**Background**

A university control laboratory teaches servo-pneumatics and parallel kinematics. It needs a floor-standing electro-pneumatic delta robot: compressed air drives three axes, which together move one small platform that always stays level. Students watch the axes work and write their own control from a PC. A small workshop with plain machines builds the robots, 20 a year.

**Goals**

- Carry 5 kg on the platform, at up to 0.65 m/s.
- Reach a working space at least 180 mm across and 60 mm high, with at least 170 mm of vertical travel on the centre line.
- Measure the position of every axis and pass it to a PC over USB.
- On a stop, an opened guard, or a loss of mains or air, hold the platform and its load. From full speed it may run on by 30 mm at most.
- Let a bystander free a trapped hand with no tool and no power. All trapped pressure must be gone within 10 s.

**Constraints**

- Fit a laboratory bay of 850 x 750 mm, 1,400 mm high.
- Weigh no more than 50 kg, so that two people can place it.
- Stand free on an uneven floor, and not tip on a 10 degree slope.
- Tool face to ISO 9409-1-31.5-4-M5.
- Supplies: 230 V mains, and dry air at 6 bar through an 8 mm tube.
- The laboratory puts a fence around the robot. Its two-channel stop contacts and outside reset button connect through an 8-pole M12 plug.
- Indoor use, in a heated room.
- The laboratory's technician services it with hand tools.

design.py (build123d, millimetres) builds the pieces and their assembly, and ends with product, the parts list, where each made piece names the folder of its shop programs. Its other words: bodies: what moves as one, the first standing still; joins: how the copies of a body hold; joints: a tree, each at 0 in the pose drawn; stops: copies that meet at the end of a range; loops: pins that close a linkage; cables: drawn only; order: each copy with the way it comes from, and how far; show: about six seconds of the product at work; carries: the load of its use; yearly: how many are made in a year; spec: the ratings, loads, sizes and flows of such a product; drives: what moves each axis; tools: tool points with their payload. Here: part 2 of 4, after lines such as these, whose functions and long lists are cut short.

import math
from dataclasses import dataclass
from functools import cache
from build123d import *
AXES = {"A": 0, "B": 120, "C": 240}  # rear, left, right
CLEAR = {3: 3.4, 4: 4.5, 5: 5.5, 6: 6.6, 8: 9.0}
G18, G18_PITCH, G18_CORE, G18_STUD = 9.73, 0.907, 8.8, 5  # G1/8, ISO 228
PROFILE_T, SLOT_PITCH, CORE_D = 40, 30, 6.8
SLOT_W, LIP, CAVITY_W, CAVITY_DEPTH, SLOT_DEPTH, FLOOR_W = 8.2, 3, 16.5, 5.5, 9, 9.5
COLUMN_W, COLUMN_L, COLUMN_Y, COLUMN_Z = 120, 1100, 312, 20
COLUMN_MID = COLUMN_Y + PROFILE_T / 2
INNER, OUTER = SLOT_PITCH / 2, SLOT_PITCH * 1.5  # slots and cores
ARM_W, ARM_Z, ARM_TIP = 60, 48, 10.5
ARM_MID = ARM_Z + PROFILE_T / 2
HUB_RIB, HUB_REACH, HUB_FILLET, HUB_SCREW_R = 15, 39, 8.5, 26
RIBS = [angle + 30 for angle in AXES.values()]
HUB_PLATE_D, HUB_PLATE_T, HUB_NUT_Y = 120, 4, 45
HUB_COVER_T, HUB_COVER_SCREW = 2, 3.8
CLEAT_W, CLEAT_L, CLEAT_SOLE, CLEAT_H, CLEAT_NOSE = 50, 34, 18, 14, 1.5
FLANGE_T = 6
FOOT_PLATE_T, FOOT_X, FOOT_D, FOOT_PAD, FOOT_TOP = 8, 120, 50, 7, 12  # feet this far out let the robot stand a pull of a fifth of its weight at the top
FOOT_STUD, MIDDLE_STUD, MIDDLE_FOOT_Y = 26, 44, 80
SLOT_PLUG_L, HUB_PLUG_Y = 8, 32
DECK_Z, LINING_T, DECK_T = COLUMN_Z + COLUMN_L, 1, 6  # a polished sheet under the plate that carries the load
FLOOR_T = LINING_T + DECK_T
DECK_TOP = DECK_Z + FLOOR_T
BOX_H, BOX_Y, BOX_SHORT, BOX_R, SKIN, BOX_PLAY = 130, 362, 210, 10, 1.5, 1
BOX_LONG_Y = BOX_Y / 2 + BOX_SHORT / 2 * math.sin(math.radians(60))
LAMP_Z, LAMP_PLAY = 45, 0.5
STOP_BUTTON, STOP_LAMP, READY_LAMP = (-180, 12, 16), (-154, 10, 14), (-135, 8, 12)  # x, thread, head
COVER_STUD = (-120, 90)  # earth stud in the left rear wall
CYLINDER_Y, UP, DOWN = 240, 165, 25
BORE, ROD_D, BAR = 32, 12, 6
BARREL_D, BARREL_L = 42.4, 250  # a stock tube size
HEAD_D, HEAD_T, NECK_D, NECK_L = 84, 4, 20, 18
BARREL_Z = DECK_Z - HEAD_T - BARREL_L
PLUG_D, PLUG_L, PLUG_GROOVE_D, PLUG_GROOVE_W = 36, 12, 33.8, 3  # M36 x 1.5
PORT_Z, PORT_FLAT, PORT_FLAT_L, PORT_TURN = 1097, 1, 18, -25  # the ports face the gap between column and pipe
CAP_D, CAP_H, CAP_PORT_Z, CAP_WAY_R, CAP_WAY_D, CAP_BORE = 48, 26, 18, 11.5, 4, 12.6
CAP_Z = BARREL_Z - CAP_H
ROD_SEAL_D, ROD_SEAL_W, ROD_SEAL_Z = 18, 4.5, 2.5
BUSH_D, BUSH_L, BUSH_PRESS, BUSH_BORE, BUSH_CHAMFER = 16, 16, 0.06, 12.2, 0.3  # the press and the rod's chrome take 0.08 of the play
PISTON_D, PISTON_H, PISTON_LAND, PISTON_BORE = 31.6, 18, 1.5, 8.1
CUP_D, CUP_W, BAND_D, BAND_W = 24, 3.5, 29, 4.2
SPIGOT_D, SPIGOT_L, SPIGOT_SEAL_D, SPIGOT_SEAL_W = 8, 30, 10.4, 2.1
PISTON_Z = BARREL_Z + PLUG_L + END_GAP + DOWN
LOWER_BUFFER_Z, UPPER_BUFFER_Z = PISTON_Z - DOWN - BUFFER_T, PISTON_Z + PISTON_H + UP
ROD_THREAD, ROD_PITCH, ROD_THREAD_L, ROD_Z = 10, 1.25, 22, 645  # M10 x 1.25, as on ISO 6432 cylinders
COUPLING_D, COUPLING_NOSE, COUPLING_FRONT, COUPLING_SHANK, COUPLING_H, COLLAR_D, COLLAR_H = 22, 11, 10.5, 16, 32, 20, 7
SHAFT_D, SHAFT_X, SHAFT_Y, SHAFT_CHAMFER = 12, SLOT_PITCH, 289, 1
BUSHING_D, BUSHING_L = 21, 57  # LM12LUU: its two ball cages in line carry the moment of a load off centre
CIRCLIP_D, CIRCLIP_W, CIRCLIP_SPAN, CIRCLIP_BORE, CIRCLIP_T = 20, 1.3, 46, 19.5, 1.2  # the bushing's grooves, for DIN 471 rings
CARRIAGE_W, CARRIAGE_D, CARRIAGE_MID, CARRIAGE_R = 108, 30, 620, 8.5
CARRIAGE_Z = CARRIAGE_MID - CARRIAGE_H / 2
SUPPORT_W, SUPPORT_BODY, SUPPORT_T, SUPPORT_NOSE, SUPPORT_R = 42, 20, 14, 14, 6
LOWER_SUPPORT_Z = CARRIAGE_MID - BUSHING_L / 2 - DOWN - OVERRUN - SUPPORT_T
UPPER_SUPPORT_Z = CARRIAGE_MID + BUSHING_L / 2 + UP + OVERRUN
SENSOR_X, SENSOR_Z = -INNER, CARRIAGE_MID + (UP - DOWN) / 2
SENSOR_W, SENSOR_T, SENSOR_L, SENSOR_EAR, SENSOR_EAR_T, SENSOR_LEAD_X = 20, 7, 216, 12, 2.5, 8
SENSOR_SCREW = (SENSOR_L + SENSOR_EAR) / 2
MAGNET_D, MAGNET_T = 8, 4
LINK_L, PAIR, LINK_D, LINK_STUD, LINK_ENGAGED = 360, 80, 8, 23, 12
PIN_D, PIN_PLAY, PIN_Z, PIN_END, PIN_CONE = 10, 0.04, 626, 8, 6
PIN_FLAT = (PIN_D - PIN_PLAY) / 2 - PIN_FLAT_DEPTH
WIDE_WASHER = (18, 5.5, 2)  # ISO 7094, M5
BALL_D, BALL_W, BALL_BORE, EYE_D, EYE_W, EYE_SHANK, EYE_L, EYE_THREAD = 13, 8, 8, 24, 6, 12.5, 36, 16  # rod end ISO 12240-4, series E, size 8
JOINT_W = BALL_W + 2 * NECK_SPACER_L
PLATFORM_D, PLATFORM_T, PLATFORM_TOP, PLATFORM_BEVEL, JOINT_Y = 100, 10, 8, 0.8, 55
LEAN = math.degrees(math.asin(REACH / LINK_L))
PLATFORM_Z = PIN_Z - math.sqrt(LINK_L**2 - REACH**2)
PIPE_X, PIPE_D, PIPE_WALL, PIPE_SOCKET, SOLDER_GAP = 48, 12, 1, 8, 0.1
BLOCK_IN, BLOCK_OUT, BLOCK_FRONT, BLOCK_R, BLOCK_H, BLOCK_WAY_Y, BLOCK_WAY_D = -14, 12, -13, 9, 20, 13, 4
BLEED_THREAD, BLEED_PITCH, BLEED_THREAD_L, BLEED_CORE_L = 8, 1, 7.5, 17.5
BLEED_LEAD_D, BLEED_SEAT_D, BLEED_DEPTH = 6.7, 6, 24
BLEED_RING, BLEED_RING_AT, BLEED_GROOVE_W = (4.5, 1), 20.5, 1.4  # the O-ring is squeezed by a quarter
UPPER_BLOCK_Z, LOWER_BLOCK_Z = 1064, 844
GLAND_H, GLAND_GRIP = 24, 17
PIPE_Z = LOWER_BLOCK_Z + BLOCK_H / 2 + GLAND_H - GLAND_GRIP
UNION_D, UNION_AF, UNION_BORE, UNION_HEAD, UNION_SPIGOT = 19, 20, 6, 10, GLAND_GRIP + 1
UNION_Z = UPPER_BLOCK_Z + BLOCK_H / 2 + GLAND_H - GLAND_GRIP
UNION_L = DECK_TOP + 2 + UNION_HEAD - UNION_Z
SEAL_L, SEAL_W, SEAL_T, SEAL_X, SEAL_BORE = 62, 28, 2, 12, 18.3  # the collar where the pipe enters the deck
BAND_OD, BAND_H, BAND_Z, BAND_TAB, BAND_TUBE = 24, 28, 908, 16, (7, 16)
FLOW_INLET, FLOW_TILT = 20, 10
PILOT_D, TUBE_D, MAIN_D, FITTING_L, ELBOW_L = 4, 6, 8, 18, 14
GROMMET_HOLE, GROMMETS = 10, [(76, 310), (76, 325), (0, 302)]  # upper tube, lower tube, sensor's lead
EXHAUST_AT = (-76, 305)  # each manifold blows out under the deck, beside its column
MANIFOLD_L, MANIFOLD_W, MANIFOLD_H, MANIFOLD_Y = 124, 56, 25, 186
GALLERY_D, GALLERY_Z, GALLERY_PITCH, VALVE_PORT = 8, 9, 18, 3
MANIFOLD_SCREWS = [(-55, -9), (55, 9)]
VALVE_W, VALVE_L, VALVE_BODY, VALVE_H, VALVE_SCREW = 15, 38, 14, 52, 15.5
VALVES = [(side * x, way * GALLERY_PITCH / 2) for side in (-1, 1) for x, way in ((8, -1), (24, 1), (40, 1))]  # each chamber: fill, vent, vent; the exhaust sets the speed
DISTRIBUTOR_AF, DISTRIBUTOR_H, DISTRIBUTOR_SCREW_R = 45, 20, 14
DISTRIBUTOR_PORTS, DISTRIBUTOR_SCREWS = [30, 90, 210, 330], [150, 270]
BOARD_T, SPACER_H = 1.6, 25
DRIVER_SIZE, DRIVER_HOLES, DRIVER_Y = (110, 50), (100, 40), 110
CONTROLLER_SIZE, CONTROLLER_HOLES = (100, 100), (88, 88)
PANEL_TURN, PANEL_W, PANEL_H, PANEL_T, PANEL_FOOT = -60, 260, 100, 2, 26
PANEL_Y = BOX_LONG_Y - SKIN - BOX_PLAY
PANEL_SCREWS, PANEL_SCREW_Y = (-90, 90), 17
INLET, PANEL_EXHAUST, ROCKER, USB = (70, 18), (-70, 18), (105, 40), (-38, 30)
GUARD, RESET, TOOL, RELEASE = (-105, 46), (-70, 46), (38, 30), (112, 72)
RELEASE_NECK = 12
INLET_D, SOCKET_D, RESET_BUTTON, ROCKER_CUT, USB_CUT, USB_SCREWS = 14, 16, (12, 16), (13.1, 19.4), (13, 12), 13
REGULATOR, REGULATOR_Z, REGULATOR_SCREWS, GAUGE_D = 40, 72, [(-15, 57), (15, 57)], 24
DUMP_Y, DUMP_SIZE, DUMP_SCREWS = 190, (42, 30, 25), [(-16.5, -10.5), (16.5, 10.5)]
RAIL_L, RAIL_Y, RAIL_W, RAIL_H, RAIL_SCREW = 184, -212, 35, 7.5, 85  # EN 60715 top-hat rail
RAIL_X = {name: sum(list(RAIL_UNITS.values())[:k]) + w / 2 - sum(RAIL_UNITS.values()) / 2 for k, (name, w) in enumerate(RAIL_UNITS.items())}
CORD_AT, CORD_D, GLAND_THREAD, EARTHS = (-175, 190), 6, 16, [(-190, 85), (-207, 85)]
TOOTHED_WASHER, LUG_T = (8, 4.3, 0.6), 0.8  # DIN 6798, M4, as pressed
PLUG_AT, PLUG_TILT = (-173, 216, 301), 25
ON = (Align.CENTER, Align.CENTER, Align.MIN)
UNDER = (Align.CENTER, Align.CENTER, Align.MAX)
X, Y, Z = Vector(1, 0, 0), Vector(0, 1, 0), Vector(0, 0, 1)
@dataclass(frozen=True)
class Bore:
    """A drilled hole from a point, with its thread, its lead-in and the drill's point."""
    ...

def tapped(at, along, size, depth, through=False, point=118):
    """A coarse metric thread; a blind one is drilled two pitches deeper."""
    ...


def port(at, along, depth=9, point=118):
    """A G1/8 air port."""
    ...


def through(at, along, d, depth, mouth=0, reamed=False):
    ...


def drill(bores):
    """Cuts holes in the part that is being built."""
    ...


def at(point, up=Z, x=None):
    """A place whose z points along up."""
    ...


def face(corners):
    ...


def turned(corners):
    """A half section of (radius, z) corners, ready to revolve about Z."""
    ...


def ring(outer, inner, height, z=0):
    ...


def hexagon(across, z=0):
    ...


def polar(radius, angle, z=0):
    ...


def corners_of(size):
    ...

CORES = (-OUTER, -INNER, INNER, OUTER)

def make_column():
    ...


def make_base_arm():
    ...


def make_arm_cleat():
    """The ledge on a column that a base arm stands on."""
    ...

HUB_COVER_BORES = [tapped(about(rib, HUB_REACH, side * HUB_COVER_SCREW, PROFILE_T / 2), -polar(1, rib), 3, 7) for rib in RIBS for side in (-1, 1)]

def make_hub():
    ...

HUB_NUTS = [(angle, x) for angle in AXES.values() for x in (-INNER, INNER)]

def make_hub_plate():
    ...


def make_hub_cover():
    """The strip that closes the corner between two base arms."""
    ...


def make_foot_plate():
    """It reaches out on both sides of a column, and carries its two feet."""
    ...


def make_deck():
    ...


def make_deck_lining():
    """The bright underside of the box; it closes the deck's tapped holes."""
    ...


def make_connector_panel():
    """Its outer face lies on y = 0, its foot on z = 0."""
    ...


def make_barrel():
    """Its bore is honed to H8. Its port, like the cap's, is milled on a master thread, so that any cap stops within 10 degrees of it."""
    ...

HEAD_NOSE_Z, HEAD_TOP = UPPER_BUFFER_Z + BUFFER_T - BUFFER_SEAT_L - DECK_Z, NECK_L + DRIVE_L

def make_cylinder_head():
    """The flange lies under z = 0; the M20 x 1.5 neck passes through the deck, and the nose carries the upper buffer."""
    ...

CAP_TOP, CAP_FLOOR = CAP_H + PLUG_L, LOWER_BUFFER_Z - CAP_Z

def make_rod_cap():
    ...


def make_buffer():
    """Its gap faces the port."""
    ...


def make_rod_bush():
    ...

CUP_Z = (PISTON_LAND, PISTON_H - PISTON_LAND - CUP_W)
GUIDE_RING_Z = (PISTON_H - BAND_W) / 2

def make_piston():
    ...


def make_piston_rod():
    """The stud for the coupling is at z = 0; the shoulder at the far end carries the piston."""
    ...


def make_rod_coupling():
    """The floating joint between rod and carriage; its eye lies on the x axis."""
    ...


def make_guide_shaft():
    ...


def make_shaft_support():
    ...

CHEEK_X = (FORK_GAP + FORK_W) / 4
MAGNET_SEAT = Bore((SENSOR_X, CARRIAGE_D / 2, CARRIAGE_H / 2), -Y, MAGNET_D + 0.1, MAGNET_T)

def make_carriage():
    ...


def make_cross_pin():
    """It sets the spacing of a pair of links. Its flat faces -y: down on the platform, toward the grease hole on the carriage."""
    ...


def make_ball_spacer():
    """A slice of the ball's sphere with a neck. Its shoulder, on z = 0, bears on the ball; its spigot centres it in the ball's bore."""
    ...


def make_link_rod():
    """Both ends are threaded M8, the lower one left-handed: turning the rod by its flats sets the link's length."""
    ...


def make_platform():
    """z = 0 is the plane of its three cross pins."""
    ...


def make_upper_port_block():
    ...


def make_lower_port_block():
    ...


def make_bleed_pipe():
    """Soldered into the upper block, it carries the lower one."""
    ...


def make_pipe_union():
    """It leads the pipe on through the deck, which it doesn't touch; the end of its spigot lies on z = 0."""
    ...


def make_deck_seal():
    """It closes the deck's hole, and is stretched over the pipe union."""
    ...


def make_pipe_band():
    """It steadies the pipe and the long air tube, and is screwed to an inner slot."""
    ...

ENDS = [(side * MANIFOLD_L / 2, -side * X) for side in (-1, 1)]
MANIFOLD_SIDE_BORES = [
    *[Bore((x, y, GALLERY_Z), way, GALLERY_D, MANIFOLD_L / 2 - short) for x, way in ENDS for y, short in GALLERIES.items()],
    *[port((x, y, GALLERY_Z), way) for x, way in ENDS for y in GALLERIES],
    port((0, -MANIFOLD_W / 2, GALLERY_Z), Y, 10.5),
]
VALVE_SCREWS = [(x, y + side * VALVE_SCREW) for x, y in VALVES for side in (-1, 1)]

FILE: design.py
MANIFOLD_TOP_BORES = [
    *[Bore((x, y + side * GALLERY_PITCH / 2, MANIFOLD_H), -Z, VALVE_PORT, MANIFOLD_H - GALLERY_Z) for x, y in VALVES for side in (-1, 1)],
    *[tapped((x, y, MANIFOLD_H), -Z, 3, 7.5) for x, y in VALVE_SCREWS],
    *[through((x, y, MANIFOLD_H), -Z, CLEAR[4], MANIFOLD_H) for x, y in MANIFOLD_SCREWS],
]


def make_manifold():
    """Fill valves join the supply gallery to a chamber's, vent valves a chamber's to the exhaust; the top face blanks each valve's third port."""
    with BuildPart() as manifold:
        Box(MANIFOLD_L, MANIFOLD_W, MANIFOLD_H, align=ON)
        drill(MANIFOLD_SIDE_BORES + MANIFOLD_TOP_BORES)
    return manifold.part


DISTRIBUTOR_BORES = [
    *[Bore(tuple(polar(DISTRIBUTOR_AF / 2, angle, GALLERY_Z)), -polar(1, angle), d, depth) for angle, (d, depth) in zip(DISTRIBUTOR_PORTS, [(8, 27), *[(5, 21)] * 3])],
    *[port(polar(DISTRIBUTOR_AF / 2, angle, GALLERY_Z), -polar(1, angle)) for angle in DISTRIBUTOR_PORTS],
    *[through(polar(DISTRIBUTOR_SCREW_R, angle, DISTRIBUTOR_H), -Z, CLEAR[4], DISTRIBUTOR_H) for angle in DISTRIBUTOR_SCREWS],
]


def make_air_distributor():
    with BuildPart() as block:
        extrude(hexagon(DISTRIBUTOR_AF), DISTRIBUTOR_H)
        drill(DISTRIBUTOR_BORES)
    return block.part


# ---------------------------------------------------------------- circuit boards
BOARD_R, BOARD_HOLE = 3, 3.2


def bare_board(size, holes):
    with BuildPart() as board:
        with BuildSketch():
            RectangleRounded(*size, BOARD_R)
            with Locations(*corners_of(holes)):
                Circle(BOARD_HOLE / 2, mode=Mode.SUBTRACT)
        extrude(amount=BOARD_T)
    return board.part


def make_controller_board():
    return bare_board(CONTROLLER_SIZE, CONTROLLER_HOLES)


def make_driver_board():
    return bare_board(DRIVER_SIZE, DRIVER_HOLES)


# ---------------------------------------------------------------- standard fasteners
KEY = {3: 2.5, 4: 3, 5: 4, 6: 5, 8: 6}
SMALL_KEY = {3: 2, 4: 2.5, 5: 3, 8: 5}
CAP_HEAD = {3: 5.5, 4: 7, 5: 8.5, 6: 10, 8: 13}
BUTTON_HEAD = {3: (5.7, 1.65), 4: (7.6, 2.2), 5: (9.5, 2.75), 8: (14, 4.4)}


def shank(d, length):
    tip = min(0.12 * d, 0.6)
    return [(0, -length), (d / 2 - tip, -length), (d / 2, tip - length), (d / 2, 0)]


@cache
def cap_screw(d, length):
    r = CAP_HEAD[d] / 2
    with BuildPart() as screw:
        revolve(turned([*shank(d, length), (r, 0), (r, 0.9 * d), (r - 0.09 * d, d), (0, d)]), Axis.Z)
        extrude(hexagon(KEY[d], d), -0.55 * d, mode=Mode.SUBTRACT)
    return screw.part


@cache
def button_screw(d, length):
    across, high = BUTTON_HEAD[d]
    with BuildPart() as screw:
        with BuildSketch(Plane.XZ):
            with BuildLine():
                Polyline((0.22 * across, high), (0, high), *shank(d, length), (across / 2, 0), (across / 2, 0.15 * high))
                ThreePointArc((across / 2, 0.15 * high), (0.38 * across, 0.66 * high), (0.22 * across, high))
            make_face()
        revolve(axis=Axis.Z)
        extrude(hexagon(SMALL_KEY[d], high), -0.6 * high, mode=Mode.SUBTRACT)
    return screw.part


@cache
def set_screw(d, length):
    with BuildPart() as screw:
        revolve(turned([*shank(d, length), (0, 0)]), Axis.Z)
        extrude(hexagon(d / 2), -0.39 * length, mode=Mode.SUBTRACT)
    return screw.part


@cache
def nut(d, across, high, collar=0):
    corner = across / math.sqrt(3)
    edge = 0.8 * (corner - across / 2)
    with BuildPart() as part:
        extrude(hexagon(across), high)
        revolve(turned([(d / 2, 0), (across / 2, 0), (corner, edge), (corner, high - edge), (across / 2, high), (d / 2, high)]), Axis.Z, mode=Mode.INTERSECT)
        if collar:
            revolve(turned([(d / 2, high), (0.47 * across, high), (0.4 * across, high + collar), (d / 2, high + collar)]), Axis.Z)
    return part.part


@cache
def plain_ring(outer, inner, height):
    with BuildPart() as part:
        revolve(ring(outer, inner, height), Axis.Z)
    return part.part


@cache
def o_ring(bore, cord):
    with BuildPart() as part:
        Torus((bore + cord) / 2, cord / 2)
    return part.part


SLOT_NUT_TOP, SLOT_NUT_BOTTOM, SLOT_NUT_BALL = 2, 7.6, 1.8


@cache
def slot_nut(d):
    """The profile's face lies on z = 0, the slot runs along y; a sprung ball on the slot's floor keeps the nut where it is put."""
    half = [(3.9, -SLOT_NUT_TOP), (3.9, -LIP), (7.6, -LIP), (7.6, -CAVITY_DEPTH), (5.5, -SLOT_NUT_BOTTOM)]
    with BuildPart() as part:
        extrude(Plane.XZ * face(half + [(-x, z) for x, z in half[::-1]]), 8, both=True)
        with Locations((0, 6, SLOT_NUT_BALL - SLOT_DEPTH)):
            Sphere(SLOT_NUT_BALL)
        Cylinder(d / 2, 2 * SLOT_DEPTH, mode=Mode.SUBTRACT)
    return part.part


def make_slot_plug():
    r = SLOT_W / 2
    half = [(r, 0), (r, -LIP), (r + 0.4, -LIP), (r - 0.3, -CAVITY_DEPTH), (r - 0.8, -CAVITY_DEPTH), (r - 0.8, -1)]
    with BuildPart() as plug:
        extrude(Plane.XZ * face(half + [(-x, z) for x, z in half[::-1]]), SLOT_PLUG_L / 2, both=True)
    return plug.part


def make_stud():
    with BuildPart() as stud:
        revolve(turned([(0, 0), (2, 0), (2, 11.5), (1.55, 12), (0, 12)]), Axis.Z)
    return stud.part


def make_spacer():
    with BuildPart() as spacer:
        extrude(hexagon(5.5), SPACER_H)
        Cylinder(1.5, 5.5, align=UNDER)
        drill([through((0, 0, SPACER_H), -Z, 3, 8)])
    return spacer.part


# ---------------------------------------------------------------- bought mechanical parts
def levelling_foot(stud):
    pad = [(FOOT_D / 2 - 1, 0), (FOOT_D / 2, 1), (FOOT_D / 2, FOOT_PAD - 1.5), (FOOT_D / 2 - 2, FOOT_PAD), (11, FOOT_PAD + 1), (8, FOOT_TOP - 3)]
    with BuildPart() as foot:
        revolve(turned([(0, 0), *pad, (4, FOOT_TOP - 3), (4, FOOT_TOP + stud), (0, FOOT_TOP + stud)]), Axis.Z)
        extrude(hexagon(13, FOOT_TOP), -3)
    return foot.part


def make_bushing():
    """Its middle lies on z = 0."""
    with BuildPart() as bushing:
        revolve(ring(BUSHING_D, SHAFT_D + 0.06, BUSHING_L, -BUSHING_L / 2), Axis.Z)
        for z in (-CIRCLIP_SPAN / 2, CIRCLIP_SPAN / 2 - CIRCLIP_W):
            revolve(ring(BUSHING_D + 1, CIRCLIP_D, CIRCLIP_W, z), Axis.Z, mode=Mode.SUBTRACT)
    return bushing.part


def make_circlip():
    """It is drawn free, so that it grips the floor of its groove."""
    with BuildPart() as clip:
        with BuildSketch():
            Circle(CIRCLIP_D / 2 + 2.5)
            Circle(CIRCLIP_BORE / 2, mode=Mode.SUBTRACT)
            Rectangle(3, CIRCLIP_D, align=(Align.CENTER, Align.MAX), mode=Mode.SUBTRACT)
        extrude(amount=CIRCLIP_T)
    return clip.part


LIP_FLARE = 0.35


def lip_seal(outer, inner, width):
    """A U-cup, its heel on z = 0; its lips are drawn free, so that they press on both walls."""
    a, b = inner / 2, outer / 2
    with BuildPart() as seal:
        revolve(turned([(a, 0), (b, 0), (b + LIP_FLARE, width), (b - 0.8, width), ((a + b) / 2, 0.45 * width), (a + 0.8, width), (a - LIP_FLARE, width)]), Axis.Z)
    return seal.part


def make_guide_ring():
    with BuildPart() as band:
        revolve(ring(BORE - 0.1, BAND_D, BAND_W - 0.2), Axis.Z)
        Box(1.5, BORE, 2 * BAND_W, align=(Align.CENTER, Align.MIN, Align.CENTER), mode=Mode.SUBTRACT)
    return band.part


def make_rod_end():
    """The eye's axis is x, the shank points up."""
    with BuildPart() as eye:
        Cylinder(EYE_D / 2, EYE_W, rotation=(0, 90, 0))
        revolve(turned([(0, 11), (EYE_W / 2 - 0.1, 11), (EYE_SHANK / 2, 17), (EYE_SHANK / 2, EYE_L - 5), (0, EYE_L - 5)]), Axis.Z)
        extrude(hexagon(14, EYE_L), -5)
        Sphere(BALL_D / 2 + 0.04, rotation=(0, 90, 0), mode=Mode.SUBTRACT)
        drill([through((0, 0, EYE_L), -Z, LINK_D, EYE_THREAD)])
    return eye.part


def make_rod_end_ball():
    with BuildPart() as ball:
        Sphere(BALL_D / 2)
        Box(BALL_D, BALL_D, BALL_W, mode=Mode.INTERSECT)
        Cylinder(BALL_BORE / 2, BALL_D, mode=Mode.SUBTRACT)
    return ball.part


def make_position_sensor():
    """Its back lies on y = 0, its middle on z = 0; the lead leaves its upper end."""
    with BuildPart() as body:
        Box(SENSOR_W, SENSOR_T, SENSOR_L, align=(Align.CENTER, Align.MAX, Align.CENTER))
        chamfer(body.edges().filter_by(Axis.Z).group_by(Axis.Y)[0], 1)
        Box(SENSOR_EAR, SENSOR_EAR_T, SENSOR_L + 2 * SENSOR_EAR, align=(Align.CENTER, Align.MAX, Align.CENTER))
        drill([through((0, 0, side * SENSOR_SCREW), -Y, CLEAR[5], SENSOR_EAR_T) for side in (-1, 1)])
    return body.part


def make_magnet():
    with BuildPart() as magnet:
        Cylinder(MAGNET_D / 2, MAGNET_T, align=ON)
    return magnet.part


# ---------------------------------------------------------------- bought air parts; a fitting's shoulder lies on z = 0, its stud under it
def stud_side(length=G18_STUD):
    return [(0, -length), (G18 / 2, -length), (G18 / 2, 0)]


def make_tube_gland():
    """A compression fitting for the brass pipe."""
    with BuildPart() as gland:
        revolve(turned([*stud_side(), (8, 0), (8, GLAND_H), (0, GLAND_H)]), Axis.Z)
        for z, high in ((0, 5), (8, GLAND_H - 9)):
            with Locations((0, 0, z)):
                add(nut(PIPE_D, 19, high))
        drill([through((0, 0, GLAND_H), -Z, PIPE_D, GLAND_GRIP), through((0, 0, GLAND_H), -Z, UNION_BORE, GLAND_H + G18_STUD)])
    return gland.part


BLEED_STUD = 6


def make_bleed_valve():
    """A cartridge, drawn shut: air enters its nose, which carries an O-ring, and leaves by the cross hole in its neck."""
    tip, nose, root, neck = BLEED_DEPTH - 1.5, BLEED_SEAT_D / 2 - 0.05, BLEED_RING[0] / 2, 2.25
    side = [(nose - 0.3, -tip), (nose, 0.5 - tip), (nose, -BLEED_CORE_L), (neck, 1 - BLEED_CORE_L), (neck, -BLEED_STUD), (BLEED_THREAD / 2, -BLEED_STUD), (BLEED_THREAD / 2, 0)]
    with BuildPart() as valve:
        revolve(turned([(0, -tip), *side, (0, 0)]), Axis.Z)
        revolve(ring(BLEED_SEAT_D, 2 * root, BLEED_GROOVE_W, -BLEED_RING_AT - BLEED_GROOVE_W / 2), Axis.Z, mode=Mode.SUBTRACT)
        extrude(hexagon(10), 4)
        drill([through((0, 0, -tip), Z, 2.5, 6), through((0, -neck, BLOCK_FRONT), Y, 2, 2 * neck)])
    return valve.part


VACUUM_STUD = 4


def make_vacuum_valve():
    """A non-return valve, drawn shut: it lets air in through its sintered cap."""
    with BuildPart() as valve:
        revolve(turned([(0, -VACUUM_STUD), (2.5, -VACUUM_STUD), (2.5, 0), (3.5, 0), (3.5, 12), (2.5, 16), (0, 16)]), Axis.Z)
        extrude(hexagon(8), 9)
        drill([through((0, 0, -VACUUM_STUD), Z, 2.5, 2 * VACUUM_STUD)])
    return valve.part


def make_pipe_plug():
    with BuildPart() as plug:
        revolve(turned([*stud_side(), (5.5, 0), (5.5, 11), (4.5, 12), (0, 12)]), Axis.Z)
        extrude(hexagon(13), 5)
    return plug.part


GAUGE_RISE, GAUGE_ARM, GAUGE_T = 13, 14, 16


def make_pressure_gauge():
    """A gauge on an elbow, in the place of a pipe plug; its dial faces +x."""
    with BuildPart() as gauge:
        extrude(hexagon(13), 5)
        revolve(turned([*stud_side(), (5.5, 0), (5.5, GAUGE_RISE + 5.5), (0, GAUGE_RISE + 5.5)]), Axis.Z)
        with Locations(Plane((0, 0, GAUGE_RISE), z_dir=X)):
            Cylinder(5.5, GAUGE_ARM, align=ON)
        with Locations(Plane((GAUGE_ARM, 0, GAUGE_RISE), z_dir=X)):
            Cylinder(GAUGE_D / 2, GAUGE_T, align=ON)
        drill([through((0, 0, -G18_STUD), Z, 4.2, G18_STUD + GAUGE_RISE)])
    return gauge.part


def straight_fitting(tube):
    with BuildPart() as fitting:
        extrude(hexagon(tube + 6), 6)
        top = [(tube / 2 + 2.5, 0), (tube / 2 + 2.5, FITTING_L - 3), (tube / 2 + 1, FITTING_L - 3), (tube / 2 + 1, FITTING_L - 1.5), (tube / 2 + 2.5, FITTING_L - 1.5), (tube / 2 + 2.5, FITTING_L)]
        revolve(turned([*stud_side(), *top, (0, FITTING_L)]), Axis.Z)
        drill([through((0, 0, FITTING_L), -Z, tube, FITTING_L - 4), through((0, 0, FITTING_L), -Z, tube - 2, FITTING_L + G18_STUD)])
    return fitting.part


TEE_RISE, TEE_L, STEM_L = 12, 30, 12


def make_outlet_tee():
    """The run leaves along z; the branch, toward +x, carries the gripper's hand valve."""
    with BuildPart() as tee:
        extrude(hexagon(14), 5)
        revolve(turned([*stud_side(), (6.5, 0), (6.5, TEE_L), (0, TEE_L)]), Axis.Z)
        with Locations(Plane((0, 0, TEE_RISE), z_dir=X)):
            Cylinder(6, FITTING_L, align=ON)
        drill([through((0, 0, TEE_L), -Z, MAIN_D, 12), through((0, 0, TEE_L), -Z, MAIN_D - 2, TEE_L + G18_STUD)])
        drill([through((FITTING_L, 0, TEE_RISE), -X, MAIN_D, STEM_L), through((FITTING_L, 0, TEE_RISE), -X, MAIN_D - 2, FITTING_L)])
    return tee.part


def make_gripper_valve():
    """A hand slide valve. Its stem, under z = 0, plugs into the tee; its outlet is plugged until a gripper needs air."""
    with BuildPart() as valve:
        Cylinder(MAIN_D / 2, STEM_L, align=UNDER)
        Cylinder(7.5, 44, align=ON)
        with Locations((0, 0, 8)):
            Cylinder(11, 22, align=ON)
        Cylinder(MAIN_D / 2, 56, align=ON)
    return valve.part


ELBOW_RISE, ELBOW_STUD = 11, G18_STUD - 1  # on its 1 mm sealing ring, the stud ends inside the barrel's wall


def elbow_fitting(tube):
    """The tube leaves toward +x."""
    with BuildPart() as elbow:
        extrude(hexagon(12), 5)
        revolve(turned([*stud_side(ELBOW_STUD), (5.3, 0), (5.3, ELBOW_RISE + 6), (0, ELBOW_RISE + 6)]), Axis.Z)
        with Locations(Plane((0, 0, ELBOW_RISE), z_dir=X)):
            Cylinder(tube / 2 + 2, ELBOW_L, align=ON)
        drill([through((ELBOW_L, 0, ELBOW_RISE), -X, tube, ELBOW_L - 4), through((ELBOW_L, 0, ELBOW_RISE), -X, tube - 2.2, ELBOW_L), through((0, 0, -G18_STUD), Z, 4.2, G18_STUD + ELBOW_RISE + 2.5)])
    return elbow.part


CHECK_RISE, CHECK_L, CHECK_PILOT, CHECK_H = 12, 22, 33, 39


def make_pilot_check_valve():
    """Drawn shut. The chamber's tube and, above it, the pilot tube leave toward +x."""
    with BuildPart() as valve:
        side = [(6, 0), (6, 4), (7.5, 4), (7.5, 20), (6, 20), (6, 27), (5, 27), (5, CHECK_H)]
        revolve(turned([*stud_side(), *side, (0, CHECK_H)]), Axis.Z)
        extrude(hexagon(13, 21), 6)
        for tube, z, length in ((TUBE_D, CHECK_RISE, CHECK_L), (PILOT_D, CHECK_PILOT, ELBOW_L)):
            with Locations(Plane((0, 0, z), z_dir=X)):
                Cylinder(tube / 2 + 2.5, length, align=ON)
            drill([through((length, 0, z), -X, tube, length - 4)])
        drill([through((0, 0, -G18_STUD), Z, 5, G18_STUD + 4)])
    return valve.part


Y_L, Y_SPREAD = 32, 5


def make_pipe_y():
    """Its two tubes leave along z, side by side in x."""
    with BuildPart() as fitting:
        extrude(hexagon(13), 6)
        revolve(turned([*stud_side(), (5, 0), (5, 12), (0, 12)]), Axis.Z)
        with BuildSketch(Plane.XY.offset(10)):
            SlotCenterToCenter(2 * Y_SPREAD, TUBE_D + 5)
        extrude(amount=Y_L - 10)
        drill([through((side * Y_SPREAD, 0, Y_L), -Z, TUBE_D, Y_L - 14) for side in (-1, 1)] + [through((0, 0, -G18_STUD), Z, 5, G18_STUD + 17)])
    return fitting.part


RELEASE_OUT, RELEASE_W, RELEASE_BODY, RELEASE_PORTS = 7, 32, 24, 19


def make_release_valve():
    """The panel's outer face lies on z = 0. Its two ports, along x, are one passage, which the button vents through the back."""
    with BuildPart() as valve:
        with Locations((0, 0, -PANEL_T)):
            Box(16, 16, RELEASE_BODY, align=UNDER)
            Cylinder(RELEASE_NECK / 2, PANEL_T + RELEASE_OUT, align=ON)
        Cylinder(4, RELEASE_OUT + 5, align=ON)
        fillet(valve.edges().group_by(Axis.Z)[-1], 1.5)
        with Locations((0, 0, -RELEASE_PORTS)):
            Cylinder(TUBE_D / 2 + 2.5, RELEASE_W, rotation=(0, 90, 0))
        drill([through((RELEASE_W / 2, 0, -RELEASE_PORTS), -X, TUBE_D, RELEASE_W), through((0, 0, -PANEL_T - RELEASE_BODY), Z, 1.1, 2)])
    return valve.part


FLOW_HEX, FLOW_BODY = 3, 14


def make_flow_stem():
    """The hollow screw of a flow control, with its needle, lock nut and knob."""
    top = FLOW_HEX + FLOW_BODY
    needle = [(4.5, 0), (4.5, top), (2.5, top), (2.5, top + 7), (4.5, top + 7), (5, top + 8), (5, top + 12), (4, top + 13), (0, top + 13)]
    with BuildPart() as stem:
        revolve(turned([*stud_side(), *needle]), Axis.Z)
        extrude(hexagon(13), FLOW_HEX)
        extrude(hexagon(11, top), 4)
        middle = FLOW_HEX + FLOW_BODY / 2
        drill([through((0, 0, -G18_STUD), Z, 4.2, G18_STUD + middle + 2.5), through((5, 0, middle), -X, 3.8, 5)])
    return stem.part


def make_flow_body():
    """The swivel of a flow control; the tube comes in along -x."""
    middle = FLOW_HEX + FLOW_BODY / 2
    with BuildPart() as body:
        with Locations((0, 0, middle)):
            Cylinder(7.5, FLOW_BODY)
            Cylinder(6, FLOW_INLET, align=ON, rotation=(0, 90, 0))
            Cylinder(4.5, FLOW_BODY, mode=Mode.SUBTRACT)
        drill([through((FLOW_INLET, 0, middle), -X, TUBE_D, FLOW_INLET - 8), through((FLOW_INLET, 0, middle), -X, 3.8, FLOW_INLET)])
    return body.part


def make_grommet():
    """It sits in the deck, whose underside is z = 0."""
    r, lip = GROMMET_HOLE / 2, 6
    with BuildPart() as grommet:
        side = [(r - 0.5, -2.5), (lip - 0.2, 0), (r, 0), (r, FLOOR_T), (lip + 0.5, FLOOR_T), (lip, FLOOR_T + 2.5)]
        revolve(turned([(TUBE_D / 2 + 0.1, -2.5), *side, (TUBE_D / 2 + 0.1, FLOOR_T + 2.5)]), Axis.Z)
    return grommet.part


def make_silencer():
    with BuildPart() as silencer:
        extrude(hexagon(13), 3)
        revolve(turned([*stud_side(), (5.5, 0), (5.5, 4), (4, 6), (0, 6)]), Axis.Z)
        drill([through((0, 0, -G18_STUD), Z, 6.5, G18_STUD + 3)])
    return silencer.part


def make_port_plug():
    with BuildPart() as plug:
        revolve(turned([*stud_side(), (7, 0), (7, 3), (0, 3)]), Axis.Z)
        extrude(hexagon(5, 3), -4, mode=Mode.SUBTRACT)
    return plug.part


def make_valve():
    """Its two working ports and two screws lie along y; the lead plugs in on top."""
    with BuildPart() as valve:
        Box(VALVE_W, VALVE_L, VALVE_BODY, align=ON)
        Box(VALVE_W, 22, VALVE_H - 7, align=ON)
        Box(8, 9, VALVE_H, align=ON)
        with Locations((0, 0, VALVE_H)):
            Box(5, 7, 5, align=UNDER, mode=Mode.SUBTRACT)
        drill([through((0, side * VALVE_SCREW, 0), Z, CLEAR[3], VALVE_BODY) for side in (-1, 1)])
        drill([through((0, side * GALLERY_PITCH / 2, 0), Z, VALVE_PORT, 6) for side in (-1, 1)])
    return valve.part


REGULATOR_PORTS = [Bore((side * REGULATOR / 2, REGULATOR / 2, REGULATOR_Z), -side * X, G18, 8, G18, G18_PITCH, 8, 180) for side in (-1, 1)]
REGULATOR_TAPS = [tapped((x, 0, z), Y, 4, 9, through=True) for x, z in REGULATOR_SCREWS]


def make_regulator():
    """Its back lies on y = 0; z is measured from the deck. The knob is on top, the bowl with its drain cock underneath."""
    with BuildPart() as unit:
        with Locations((0, REGULATOR / 2, REGULATOR_Z - 4)):
            Box(REGULATOR, REGULATOR, 34)
            Cylinder(15, 60, align=UNDER)
            Cylinder(13, 44, align=ON)
        fillet(unit.edges().group_by(Axis.Z)[0], 8)
        with Locations((0, REGULATOR / 2, REGULATOR_Z - 4)):
            Cylinder(4, 68, align=UNDER)
        with Locations(Plane((0, REGULATOR, REGULATOR_Z), z_dir=Y)):
            Cylinder(GAUGE_D / 2, 8, align=ON)
        drill(REGULATOR_PORTS + REGULATOR_TAPS)
    return unit.part


DUMP_PORTS = [Bore(at, way, G18, 7, G18, G18_PITCH, 7, 180) for at, way in (((DUMP_SIZE[0] / 2, 0, GALLERY_Z), -X), ((0, -DUMP_SIZE[1] / 2, GALLERY_Z), Y), ((-DUMP_SIZE[0] / 2, 0, GALLERY_Z), X))]
DUMP_H = 62


def make_dump_valve():
    with BuildPart() as unit:
        Box(*DUMP_SIZE, align=ON)
        Box(22, 26, DUMP_H - 7, align=ON)
        Box(8, 9, DUMP_H, align=ON)
        with Locations((0, 0, DUMP_H)):
            Box(5, 7, 5, align=UNDER, mode=Mode.SUBTRACT)
        drill(DUMP_PORTS + [through((x, y, 0), Z, CLEAR[4], DUMP_SIZE[2]) for x, y in DUMP_SCREWS])
    return unit.part


INLET_IN = 22


def make_air_inlet():
    with BuildPart() as union:
        extrude(hexagon(17), 4)
        revolve(turned([(0, -INLET_IN), (INLET_D / 2, -INLET_IN), (INLET_D / 2, 10), (0, 10)]), Axis.Z)
        drill([through((0, 0, 10), -Z, MAIN_D, 14), through((0, 0, -INLET_IN), Z, MAIN_D, 14), through((0, 0, 10), -Z, MAIN_D - 2, 10 + INLET_IN)])
    return union.part


EXHAUST_HEAD = 5
EXHAUST_PORT = Bore((0, 0, EXHAUST_HEAD), -Z, G18, 7, G18, G18_PITCH, 7, 180)


def make_exhaust_union():
    with BuildPart() as union:
        extrude(hexagon(17), EXHAUST_HEAD)
        Cylinder(INLET_D / 2, INLET_IN, align=UNDER)
        drill([EXHAUST_PORT, through((0, 0, -INLET_IN), Z, MAIN_D, 14), through((0, 0, 0), -Z, MAIN_D - 2, INLET_IN)])
    return union.part


# ---------------------------------------------------------------- bought electric parts
M12_OUT, M12_IN, M12_STUD = 13, 14, 8


def make_m12_socket():
    """IEC 61076-2-101, A-coded; the panel's outer face lies on z = 0."""
    with BuildPart() as socket:
        extrude(hexagon(19), 3)
        Cylinder(7.5, M12_OUT, align=ON)
        Cylinder(SOCKET_D / 2, M12_IN, align=UNDER)
        drill([through((0, 0, M12_OUT), -Z, 12, M12_STUD + 2)])
    return socket.part

def make_guard_plug():
    with BuildPart() as plug:
        revolve(turned([(0, -M12_STUD), (6, -M12_STUD), (6, 0), (7.5, 0), (7.5, 10), (6.5, 10), (5.5, 28), (0, 28)]), Axis.Z)
    return plug.part


def panel_lamp(thread, head, rise, body, poles=1):
    """A lamp or button; the panel's outer face lies on z = 0."""
    with BuildPart() as lamp:
        Cylinder(head / 2, rise, align=ON)
        fillet(lamp.edges().group_by(Axis.Z)[-1], 0.3 * head)
        Cylinder(thread / 2, body, align=UNDER)
        with Locations((0, 0, -body)), GridLocations(0.35 * thread, 0.44 * thread, poles, 2):
            Box(2.8, 0.5, 6, align=UNDER)
    return lamp.part


def make_rocker_switch():
    with BuildPart() as switch:
        Box(21, 15, 2, align=ON)
        Box(19, 12.7, 11, align=UNDER)
        extrude(Plane.XZ * face([(-8.3, 2), (8.3, 2), (8.3, 5.1), (-8.3, 3.1)]), 5, both=True)
        with Locations((-3.5, 0, -11), (3.5, 0, -11)):
            Box(0.8, 4.8, 6.1, align=UNDER)
    return switch.part


USB_L = 24
USB_TAPS = [tapped((side * USB_SCREWS, 0, 0), -Z, 3, 7, through=True) for side in (-1, 1)]


def make_usb_socket():
    """A USB type B socket on a lead; its face lies on z = 0."""
    with BuildPart() as socket:
        with BuildSketch():
            SlotOverall(2 * USB_SCREWS + 9, 14)
        extrude(amount=-9)
        Box(16, 14, USB_L, align=UNDER)
        Box(7.8, 8.5, 9, align=UNDER, mode=Mode.SUBTRACT)
        drill(USB_TAPS)
    return socket.part


def make_cable_gland():
    with BuildPart() as gland:
        extrude(hexagon(19), 3.5)
        dome = [(7.6, 0), (7.6, 5.5), (10.6, 5.5), (10.6, 19), (10, 20.1), (7.6, 25)]
        revolve(turned([(0, -8), (8, -8), (8, 0), *dome, (0, 25)]), Axis.Z)
        drill([through((0, 0, 25), -Z, CORD_D, 33)])
    return gland.part


def make_rail():
    half = [(RAIL_W / 2, RAIL_H), (12.5, RAIL_H), (12.5, 1), (0, 1), (0, 0), (13.5, 0), (13.5, RAIL_H - 1), (RAIL_W / 2, RAIL_H - 1)]
    with BuildPart() as rail:
        extrude(Plane.YZ * face(half), RAIL_L / 2, both=True)
        mirror(about=Plane.XZ)
        drill([through((side * RAIL_SCREW, 0, 0), Z, CLEAR[4], 1) for side in (-1, 1)])
    return rail.part


def rail_unit(width, steps, terminals=()):
    """A unit clipped on the rail: steps are (depth, height) from the deck, terminals the wire entries in its lowest step."""
    with BuildPart() as unit:
        for depth, height in steps:
            with Locations((0, 0, 3)):
                Box(width, depth, height - 3, align=ON)
        with Locations((0, 0, RAIL_H)):
            Box(width, RAIL_W, 1, align=UNDER, mode=Mode.SUBTRACT)
            Box(width, RAIL_W - 1.2, RAIL_H, align=UNDER, mode=Mode.SUBTRACT)
        drill([through((x, y, steps[0][1]), -Z, 3.5, 8) for x, y in terminals])
    return unit.part


TERMINAL_H, TERMINAL_Y, SUPPLY_H, SUPPLY_Y, RELAY_H, RELAY_Y = 40, 19, 36, 38, 66, 43
SUPPLY_L, SUPPLY_N, SUPPLY_PLUS, SUPPLY_MINUS = (-42, -SUPPLY_Y), (-34, -SUPPLY_Y), (2, SUPPLY_Y), (7, SUPPLY_Y)
RELAY_LEADS = [(-5, RELAY_Y), (5, RELAY_Y)]  # the two channels with the reset; the supply with the contacts
LUG_L_EARTH = 14


def make_ring_lug():
    with BuildPart() as lug:
        with BuildSketch():
            Circle(4)
            Rectangle(LUG_L_EARTH, 4, align=(Align.MIN, Align.CENTER))
            Circle(2.15, mode=Mode.SUBTRACT)
        extrude(amount=LUG_T)
        with Locations((LUG_L_EARTH, 0, 0)):
            Box(7, 4, 4, align=(Align.MAX, Align.CENTER, Align.MIN))
    return lug.part


PLUG_TAIL, PLUG_TAIL_AT, PLUG_TAIL_TURN = 26, (-8, 0, 22), -62


def make_mains_plug():
    """CEE 7/7, angled; its face lies on z = 0, the pins under it."""
    with BuildPart() as plug:
        revolve(turned([(0, 0), (17, 0), (18, 1), (18, 16), (17, 17), (17, 25), (12, 30), (0, 30)]), Axis.Z)
        with Locations((0, -17.5, 0), (0, 17.5, 0)):
            Box(5, 3, 16, align=ON, mode=Mode.SUBTRACT)
        with Locations(Location(PLUG_TAIL_AT, (0, PLUG_TAIL_TURN, 0))):
            Cone(7, 4.5, PLUG_TAIL, align=ON)
            Cylinder(CORD_D / 2, PLUG_TAIL, align=ON, mode=Mode.SUBTRACT)
    return plug.part


def make_plug_pin():
    with BuildPart() as pin:
        Cylinder(2.4, 19, align=UNDER)
        fillet(pin.edges().group_by(Axis.Z)[0], 2)
    return pin.part


# ---------------------------------------------------------------- places
TURNS = [Rot(0, 0, angle) for angle in AXES.values()]
SIDES = (-1, 1)
PANEL = Rot(0, 0, PANEL_TURN) * Pos(0, PANEL_Y, DECK_TOP)
DUMP = Rot(0, 0, PANEL_TURN) * Pos(0, DUMP_Y, DECK_TOP)
MANIFOLD = Pos(0, MANIFOLD_Y, DECK_TOP)
RAIL = Pos(0, RAIL_Y, DECK_TOP)
BOARD_Z = DECK_TOP + SPACER_H
MAINS_PLUG = Location(PLUG_AT, (0, PLUG_TILT, 0))
COVER_EARTH = Rot(0, 0, -PANEL_TURN) * at((COVER_STUD[0], BOX_LONG_Y, DECK_Z + COVER_STUD[1]), -Y, -Z)
EARTH_SEATS = [*[Pos(x, y, DECK_TOP) * Rot(0, 0, -90) for x, y in EARTHS], COVER_EARTH * Pos(0, 0, SKIN)]  # deck from the terminal, deck to the cover, cover
EARTH_LUGS = [seat * Pos(0, 0, TOOTHED_WASHER[2]) for seat in EARTH_SEATS]
PANEL_SEATS = [PANEL * Pos(x, -PANEL_SCREW_Y, PANEL_T) for x in PANEL_SCREWS]
SUPPORTS = [(x, z) for z in (LOWER_SUPPORT_Z, UPPER_SUPPORT_Z) for x in (-SHAFT_X, SHAFT_X)]
BLOCK_LEVELS = (UPPER_BLOCK_Z, LOWER_BLOCK_Z)
BLOCK_FACE = PIPE_X + BLOCK_OUT + FLANGE_T
WAY_Y = SHAFT_Y + BLOCK_WAY_Y
FLOW_CONTROLS = [at((BLOCK_FACE, WAY_Y, z), X, Z.rotate(Axis.X, tilt)) for z, tilt in zip(BLOCK_LEVELS, (-FLOW_TILT, 0))]
BLOCK_FITTINGS = [at((PIPE_X + BLOCK_IN, WAY_Y, z), -X, Z) for z in BLOCK_LEVELS]
BLEED_VALVES = [at((PIPE_X, SHAFT_Y + BLOCK_FRONT, z), -Y, X) for z in BLOCK_LEVELS]
PIPE_TOPS = [turn * Pos(PIPE_X, SHAFT_Y, UNION_Z + UNION_L) for turn in TURNS]
PORTED = Rot(0, 0, PORT_TURN)
ELBOWS = [Pos(0, CYLINDER_Y) * PORTED * at((0, d / 2 - PORT_FLAT, z), Y, way) for d, z, way in ((BARREL_D, PORT_Z, -X), (CAP_D, CAP_Z + CAP_PORT_Z, Z))]
CHAMBER_PORTS, PILOT_PORTS = ([MANIFOLD * at((x, y, GALLERY_Z), -way, Z) for x, way in ENDS] for y in (0, -GALLERY_PITCH))
SUPPLY_PORT = MANIFOLD * at((0, -MANIFOLD_W / 2, GALLERY_Z), -Y, X)
EXHAUST_FITTING, EXHAUST_PLUG = (MANIFOLD * at((x, GALLERY_PITCH, GALLERY_Z), -way, Z) for x, way in ENDS)
PANEL_INLET, DUMP_EXHAUST, GUARD_SOCKET, TOOL_SOCKET, RESET_SEAT, RELEASE_SEAT = (PANEL * at((x, 0, z), Y, X) for x, z in (INLET, PANEL_EXHAUST, GUARD, TOOL, RESET, RELEASE))
EXHAUSTS = [*[turn * at((*EXHAUST_AT, DECK_Z), -Z, X) for turn in TURNS], DUMP_EXHAUST]
DISTRIBUTOR_FITTINGS = [at(polar(DISTRIBUTOR_AF / 2, angle, DECK_TOP + GALLERY_Z), polar(1, angle), polar(1, angle + 90)) for angle in DISTRIBUTOR_PORTS]
REGULATOR_FITTINGS = [PANEL * at(b.at, -b.along, Y) for b in REGULATOR_PORTS]
DUMP_FITTINGS = [DUMP * at(b.at, -b.along, Z.cross(b.along)) for b in DUMP_PORTS]
LAMPS = [at((x, -BOX_LONG_Y, DECK_Z + LAMP_Z), -Y, X) for x, _, _ in (STOP_BUTTON, STOP_LAMP, READY_LAMP)]
LAMP_BODY, LAMP_NUT = 22, 3.5
# A link hangs from its upper ball along -z.
LINKS = [Pos(side * PAIR / 2, CYLINDER_Y, PIN_Z) * Rot(-LEAN, 0, 0) for side in SIDES]
UPPER_ENDS, LOWER_ENDS = ([link * end for link in LINKS] for end in (Rot(180, 0, 0), Pos(0, 0, -LINK_L)))
COUPLING_FLAT = at((0, CYLINDER_Y - COUPLING_FRONT, PIN_Z), -Y)
PINS = [at((0, CYLINDER_Y, PIN_Z), X, Y.cross(X)), at((0, JOINT_Y, PLATFORM_Z), X, Y)]
BALLS = [at((side * PAIR / 2, y, z), side * X, Z) for y, z in ((CYLINDER_Y, PIN_Z), (JOINT_Y, PLATFORM_Z)) for side in SIDES]
# Where an M5 screw meets a column's slot: cleat, supports, band, strap.
COLUMN_NUTS = [
    *[at((x, COLUMN_Y, ARM_Z - CLEAT_H / 2), -Y, X) for x in (-INNER, INNER)],
    *[at((x + dx, COLUMN_Y, z + SUPPORT_T / 2), -Y, X) for x, z in SUPPORTS for dx in (-INNER, INNER)],
    at((INNER, COLUMN_Y, BAND_Z + BAND_H - BAND_TAB / 2), -Y, X),
    at((COLUMN_W / 2, COLUMN_MID, UPPER_BLOCK_Z), X, Y),
]
SENSOR_NUTS = [at((SENSOR_X, COLUMN_Y, SENSOR_Z + side * SENSOR_SCREW), -Y, X) for side in SIDES]
ARM_NUTS = [Rot(0, 0, angle) * at((x, HUB_NUT_Y, ARM_Z), -Z, X) for angle, x in HUB_NUTS]
PLUG_YS = (COLUMN_Y - SLOT_PLUG_L / 2, HUB_PLUG_Y)
SLOT_PLUGS = [*[at((x, y, ARM_Z + PROFILE_T)) for x in (-INNER, INNER) for y in PLUG_YS], *[at((side * ARM_W / 2, y, ARM_MID), side * X, Z) for side in SIDES for y in PLUG_YS]]


def thrice(part, *places):
    """Copies of a part at these places on each axis in turn."""
    return [turn * place * part for turn in TURNS for place in places]


def each(part, places):
    return [place * part for place in places]


def lifted(places, z):
    return [place * Pos(0, 0, z) for place in places]


def on_deck(points, z=0):
    return [Pos(p.X, p.Y, DECK_TOP + z) for p in points]


def on_cylinder(z):
    return Pos(0, CYLINDER_Y, z)


def on_shafts(z):
    return [Pos(x, SHAFT_Y, z) for x in (-SHAFT_X, SHAFT_X)]


def on_pipe(z):
    return Pos(PIPE_X, SHAFT_Y, z)


def on_rail(name):
    return RAIL * Pos(RAIL_X[name], 0)


def behind(place, wall=PANEL_T):
    """The seat of the nut on the far side of a wall."""
    return place * Pos(0, 0, -wall) * FLIP


FLIP = Rot(180, 0, 0)

if __name__ == "__main__":
    terminal_ends = [(0, -TERMINAL_Y), (0, TERMINAL_Y)]
    assembly = Compound(children=[
        *thrice(make_column(), Pos(0, COLUMN_MID, COLUMN_Z)),  # Column
        *thrice(make_base_arm(), Pos(0, 0, ARM_MID)),  # Base arm
        *thrice(button_screw(8, 20), *[at((x, COLUMN_Y + LIP, ARM_MID), Y) for x in (-INNER, INNER)]),  # Arm screw
        *thrice(make_slot_plug(), *SLOT_PLUGS),  # Slot plug
        *thrice(make_arm_cleat(), Pos(0, COLUMN_Y, ARM_Z)),  # Arm cleat
        Pos(0, 0, ARM_Z) * make_hub(),  # Hub-1
        Pos(0, 0, ARM_Z - HUB_PLATE_T) * make_hub_plate(),  # Hub plate-1
        *each(cap_screw(5, 16), [at(polar(HUB_SCREW_R, rib, ARM_Z - HUB_PLATE_T), -Z) for rib in RIBS]),  # Hub screw
        *each(slot_nut(5), ARM_NUTS),  # Arm slot nut
        *each(cap_screw(5, 12), lifted(ARM_NUTS, HUB_PLATE_T)),  # Hub plate screw
        *each(make_hub_cover(), [at(polar(HUB_REACH, rib, ARM_MID), polar(1, rib), Z) for rib in RIBS]),  # Hub cover
        *each(button_screw(3, 8), [Pos(0, 0, ARM_Z) * at(b.at, -b.along) * Pos(0, 0, HUB_COVER_T) for b in HUB_COVER_BORES]),  # Hub cover screw
        *thrice(make_foot_plate(), Pos(0, COLUMN_MID, COLUMN_Z - FOOT_PLATE_T)),  # Foot plate
        *thrice(button_screw(8, 20), *[at((x, COLUMN_MID, COLUMN_Z - FOOT_PLATE_T), -Z) for x in (-INNER, INNER)]),  # Foot plate screw
        *thrice(levelling_foot(FOOT_STUD), *[Pos(x, COLUMN_MID) for x in (-FOOT_X, FOOT_X)]),  # Foot
        Pos(-INNER, MIDDLE_FOOT_Y) * levelling_foot(MIDDLE_STUD),  # Middle foot-1
        at((-INNER, MIDDLE_FOOT_Y, ARM_Z), -Z, X) * slot_nut(8),  # Foot slot nut-1
        *thrice(nut(8, 13, 4), *[Pos(x, COLUMN_MID, COLUMN_Z) for x in (-FOOT_X, FOOT_X)]),  # Foot nut
        Pos(-INNER, MIDDLE_FOOT_Y, ARM_Z - 4) * nut(8, 13, 4),  # Foot nut-7
        *thrice(slot_nut(5), *COLUMN_NUTS, *SENSOR_NUTS),  # Slot nut
        *thrice(cap_screw(5, 14), *lifted(COLUMN_NUTS, FLANGE_T)),  # Slot screw
        Pos(0, 0, DECK_Z) * make_deck_lining(),  # Deck lining-1
        Pos(0, 0, DECK_Z + LINING_T) * make_deck(),  # Deck-1
        *thrice(cap_screw(8, 25), *[Pos(x, COLUMN_MID, DECK_TOP) for x in CORES]),  # Deck screw
        *thrice(make_shaft_support(), *[Pos(x, SHAFT_Y, z) for x, z in SUPPORTS]),  # Shaft support
        *thrice(cap_screw(5, 10), *[at((x, SHAFT_Y - SHAFT_D / 2 - 10, z + SUPPORT_T / 2), -Y) for x, z in SUPPORTS]),  # Shaft screw
        *thrice(make_guide_shaft(), *on_shafts(LOWER_SUPPORT_Z)),  # Guide shaft
        *thrice(make_carriage(), Pos(0, SHAFT_Y, CARRIAGE_Z)),  # Carriage
        *thrice(make_bushing(), *on_shafts(CARRIAGE_MID)),  # Ball bushing
        *thrice(make_circlip(), *[place for side in SIDES for place in on_shafts(CARRIAGE_MID + (side * (CIRCLIP_SPAN - CIRCLIP_W) - CIRCLIP_T) / 2)]),  # Circlip
        *thrice(make_magnet(), Pos(0, SHAFT_Y, CARRIAGE_Z) * at(MAGNET_SEAT.at, MAGNET_SEAT.along)),  # Magnet
        *thrice(make_position_sensor(), Pos(SENSOR_X, COLUMN_Y, SENSOR_Z)),  # Position sensor
        *thrice(button_screw(5, 10), *lifted(SENSOR_NUTS, SENSOR_EAR_T)),  # Sensor screw
        *thrice(make_barrel(), on_cylinder(BARREL_Z) * PORTED),  # Barrel
        *thrice(make_cylinder_head(), on_cylinder(DECK_Z)),  # Cylinder head
        *thrice(make_rod_cap(), on_cylinder(CAP_Z) * PORTED),  # Rod cap
        *thrice(o_ring(33.5, 2), on_cylinder(BARREL_Z + PLUG_GROOVE_W / 2), on_cylinder(BARREL_Z + BARREL_L - PLUG_GROOVE_W / 2)),  # End O-ring
        *thrice(make_buffer(), on_cylinder(LOWER_BUFFER_Z) * PORTED, on_cylinder(UPPER_BUFFER_Z) * PORTED),  # Buffer
        *thrice(make_rod_bush(), on_cylinder(CAP_Z + CAP_FLOOR - BUSH_L)),  # Rod bush
        *thrice(lip_seal(ROD_SEAL_D, ROD_D, ROD_SEAL_W - 0.3), on_cylinder(CAP_Z + ROD_SEAL_Z)),  # Rod seal
        *thrice(nut(NECK_D, 30, 10), on_cylinder(DECK_TOP)),  # Neck nut
        *thrice(make_vacuum_valve(), on_cylinder(DECK_Z + HEAD_TOP)),  # Vacuum valve
        *thrice(make_piston(), on_cylinder(PISTON_Z)),  # Piston
        *thrice(lip_seal(BORE, CUP_D, CUP_W - 0.25), on_cylinder(PISTON_Z + CUP_Z[0] + CUP_W) * FLIP, on_cylinder(PISTON_Z + CUP_Z[1])),  # Piston seal
        *thrice(make_guide_ring(), on_cylinder(PISTON_Z + GUIDE_RING_Z + 0.1)),  # Guide ring
        *thrice(o_ring(7.5, 1.5), on_cylinder(PISTON_Z + PISTON_H - SPIGOT_SEAL_W / 2)),  # Piston O-ring
        *thrice(plain_ring(16, 8.4, 1.6), on_cylinder(PISTON_Z + PISTON_H)),  # Piston washer
        *thrice(nut(8, 13, 6.8, 2.4), on_cylinder(PISTON_Z + PISTON_H + 1.6)),  # Piston nut
        *thrice(make_piston_rod(), on_cylinder(ROD_Z)),  # Piston rod
        *thrice(nut(ROD_THREAD, 16, 8.4), on_cylinder(PIN_Z + COUPLING_H)),  # Rod nut
        *thrice(make_rod_coupling(), on_cylinder(PIN_Z)),  # Rod coupling
        *thrice(plain_ring(*WIDE_WASHER), COUPLING_FLAT),  # Coupling washer
        *thrice(button_screw(5, 6), COUPLING_FLAT * Pos(0, 0, WIDE_WASHER[2])),  # Coupling screw
        *thrice(make_cross_pin(), *PINS),  # Cross pin
        *thrice(set_screw(5, 6), *[Pos(side * CHEEK_X, CYLINDER_Y, PIN_Z + (PIN_D - PIN_PLAY) / 2 + 6) for side in SIDES]),  # Pin screw
        *thrice(set_screw(5, 8), at((0, JOINT_Y, PLATFORM_Z - PIN_FLAT - 8), -Z)),  # Platform screw
        *thrice(make_link_rod(), *lifted(LINKS, -LINK_L / 2)),  # Link rod
        *thrice(make_rod_end(), *UPPER_ENDS),  # Rod end
        *thrice(make_rod_end_ball(), *BALLS[:2]),  # Rod end ball
        *thrice(nut(LINK_D, 13, 6.8), *lifted(UPPER_ENDS, EYE_L)),  # Link nut
        *thrice(make_rod_end(), *LOWER_ENDS),  # Left-hand rod end
        *thrice(make_rod_end_ball(), *BALLS[2:]),  # Left-hand rod end ball
        *thrice(nut(LINK_D, 13, 6.8), *lifted(LOWER_ENDS, EYE_L)),  # Left-hand link nut
        *thrice(make_ball_spacer(), *lifted([ball * side for ball in BALLS for side in (Location(), FLIP)], BALL_W / 2)),  # Ball spacer
        *thrice(cap_screw(5, 25), *lifted(BALLS, JOINT_W / 2)),  # Joint screw
        Pos(0, 0, PLATFORM_Z) * make_platform(),  # Platform-1
        *thrice(make_upper_port_block(), on_pipe(UPPER_BLOCK_Z)),  # Upper port block
        *thrice(make_lower_port_block(), on_pipe(LOWER_BLOCK_Z)),  # Lower port block
        *thrice(make_bleed_pipe(), on_pipe(PIPE_Z)),  # Bleed pipe
        *thrice(make_bleed_valve(), *BLEED_VALVES),  # Bleed valve
        *thrice(o_ring(*BLEED_RING), *lifted(BLEED_VALVES, -BLEED_RING_AT)),  # Bleed O-ring
        *thrice(make_tube_gland(), *[on_pipe(z + BLOCK_H / 2) for z in BLOCK_LEVELS]),  # Tube gland
        *each(make_pipe_plug(), [turn * on_pipe(LOWER_BLOCK_Z - BLOCK_H / 2) * Rot(0, 0, 90) * FLIP for turn in TURNS[1:]]),  # Pipe plug
        on_pipe(LOWER_BLOCK_Z - BLOCK_H / 2) * FLIP * make_pressure_gauge(),  # Pressure gauge-1
        *thrice(make_pipe_union(), on_pipe(UNION_Z)),  # Pipe union
        *thrice(make_deck_seal(), on_pipe(DECK_Z - SEAL_T)),  # Deck seal
        *thrice(make_pipe_band(), on_pipe(BAND_Z)),  # Pipe band
        *thrice(make_flow_stem(), *FLOW_CONTROLS),  # Flow control
        *thrice(make_flow_body(), *FLOW_CONTROLS),  # Flow control swivel
        *each(straight_fitting(TUBE_D), [turn * place for turn in TURNS for place in BLOCK_FITTINGS] + PIPE_TOPS[1:]),  # Tube fitting
        PIPE_TOPS[0] * make_pipe_y(),  # Pipe Y-1
        *thrice(elbow_fitting(TUBE_D), *ELBOWS),  # Elbow fitting
        *thrice(make_grommet(), *[Pos(x, y, DECK_Z) for x, y in GROMMETS]),  # Grommet
        *thrice(make_manifold(), MANIFOLD),  # Manifold
        *thrice(cap_screw(4, 30), *[MANIFOLD * Pos(x, y, MANIFOLD_H) for x, y in MANIFOLD_SCREWS]),  # Manifold screw
        *thrice(make_valve(), *[MANIFOLD * Pos(x, y, MANIFOLD_H) for x, y in VALVES]),  # Solenoid valve
        *thrice(cap_screw(3, 20), *[MANIFOLD * Pos(x, y, MANIFOLD_H + VALVE_BODY) for x, y in VALVE_SCREWS]),  # Valve screw
        *thrice(make_pilot_check_valve(), *CHAMBER_PORTS),  # Pilot check valve
        *thrice(elbow_fitting(PILOT_D), *PILOT_PORTS),  # Pilot fitting
        *thrice(make_port_plug(), EXHAUST_PLUG),  # Port plug
        *each(make_exhaust_union(), EXHAUSTS),  # Exhaust union
        *each(make_silencer(), lifted(EXHAUSTS, EXHAUST_HEAD)),  # Silencer
        *each(nut(INLET_D, 17, 4), [*[behind(place, FLOOR_T) for place in EXHAUSTS[:3]], behind(DUMP_EXHAUST), behind(PANEL_INLET)]),  # Bulkhead nut
        *thrice(straight_fitting(MAIN_D), SUPPLY_PORT, EXHAUST_FITTING),  # Manifold fitting
        *each(straight_fitting(MAIN_D), DISTRIBUTOR_FITTINGS + DUMP_FITTINGS + REGULATOR_FITTINGS[:1]),  # Main fitting
        Pos(0, 0, DECK_TOP) * make_air_distributor(),  # Air distributor-1
        *each(button_screw(4, 25), on_deck([polar(DISTRIBUTOR_SCREW_R, angle) for angle in DISTRIBUTOR_SCREWS], DISTRIBUTOR_H)),  # Distributor screw
        DUMP * make_dump_valve(),  # Dump valve-1
        *each(cap_screw(4, 30), [DUMP * Pos(x, y, DUMP_SIZE[2]) for x, y in DUMP_SCREWS]),  # Dump valve screw
        PANEL * make_connector_panel(),  # Connector panel-1
        PANEL * make_regulator(),  # Filter regulator-1
        REGULATOR_FITTINGS[1] * make_outlet_tee(),  # Outlet tee-1
        REGULATOR_FITTINGS[1] * at((FITTING_L, 0, TEE_RISE), X, Z) * make_gripper_valve(),  # Gripper valve-1
        *each(button_screw(4, 8), [PANEL * at((x, -PANEL_T, z), -Y) for x, z in REGULATOR_SCREWS] + lifted(PANEL_SEATS, TOOTHED_WASHER[2])),  # Panel screw
        PANEL_INLET * make_air_inlet(),  # Air inlet-1
        GUARD_SOCKET * make_m12_socket(),  # Guard socket-1
        GUARD_SOCKET * Pos(0, 0, M12_OUT) * make_guard_plug(),  # Guard plug-1
        TOOL_SOCKET * make_m12_socket(),  # Tool socket-1
        *each(nut(SOCKET_D, 19, 3), [behind(GUARD_SOCKET), behind(TOOL_SOCKET)]),  # Socket nut
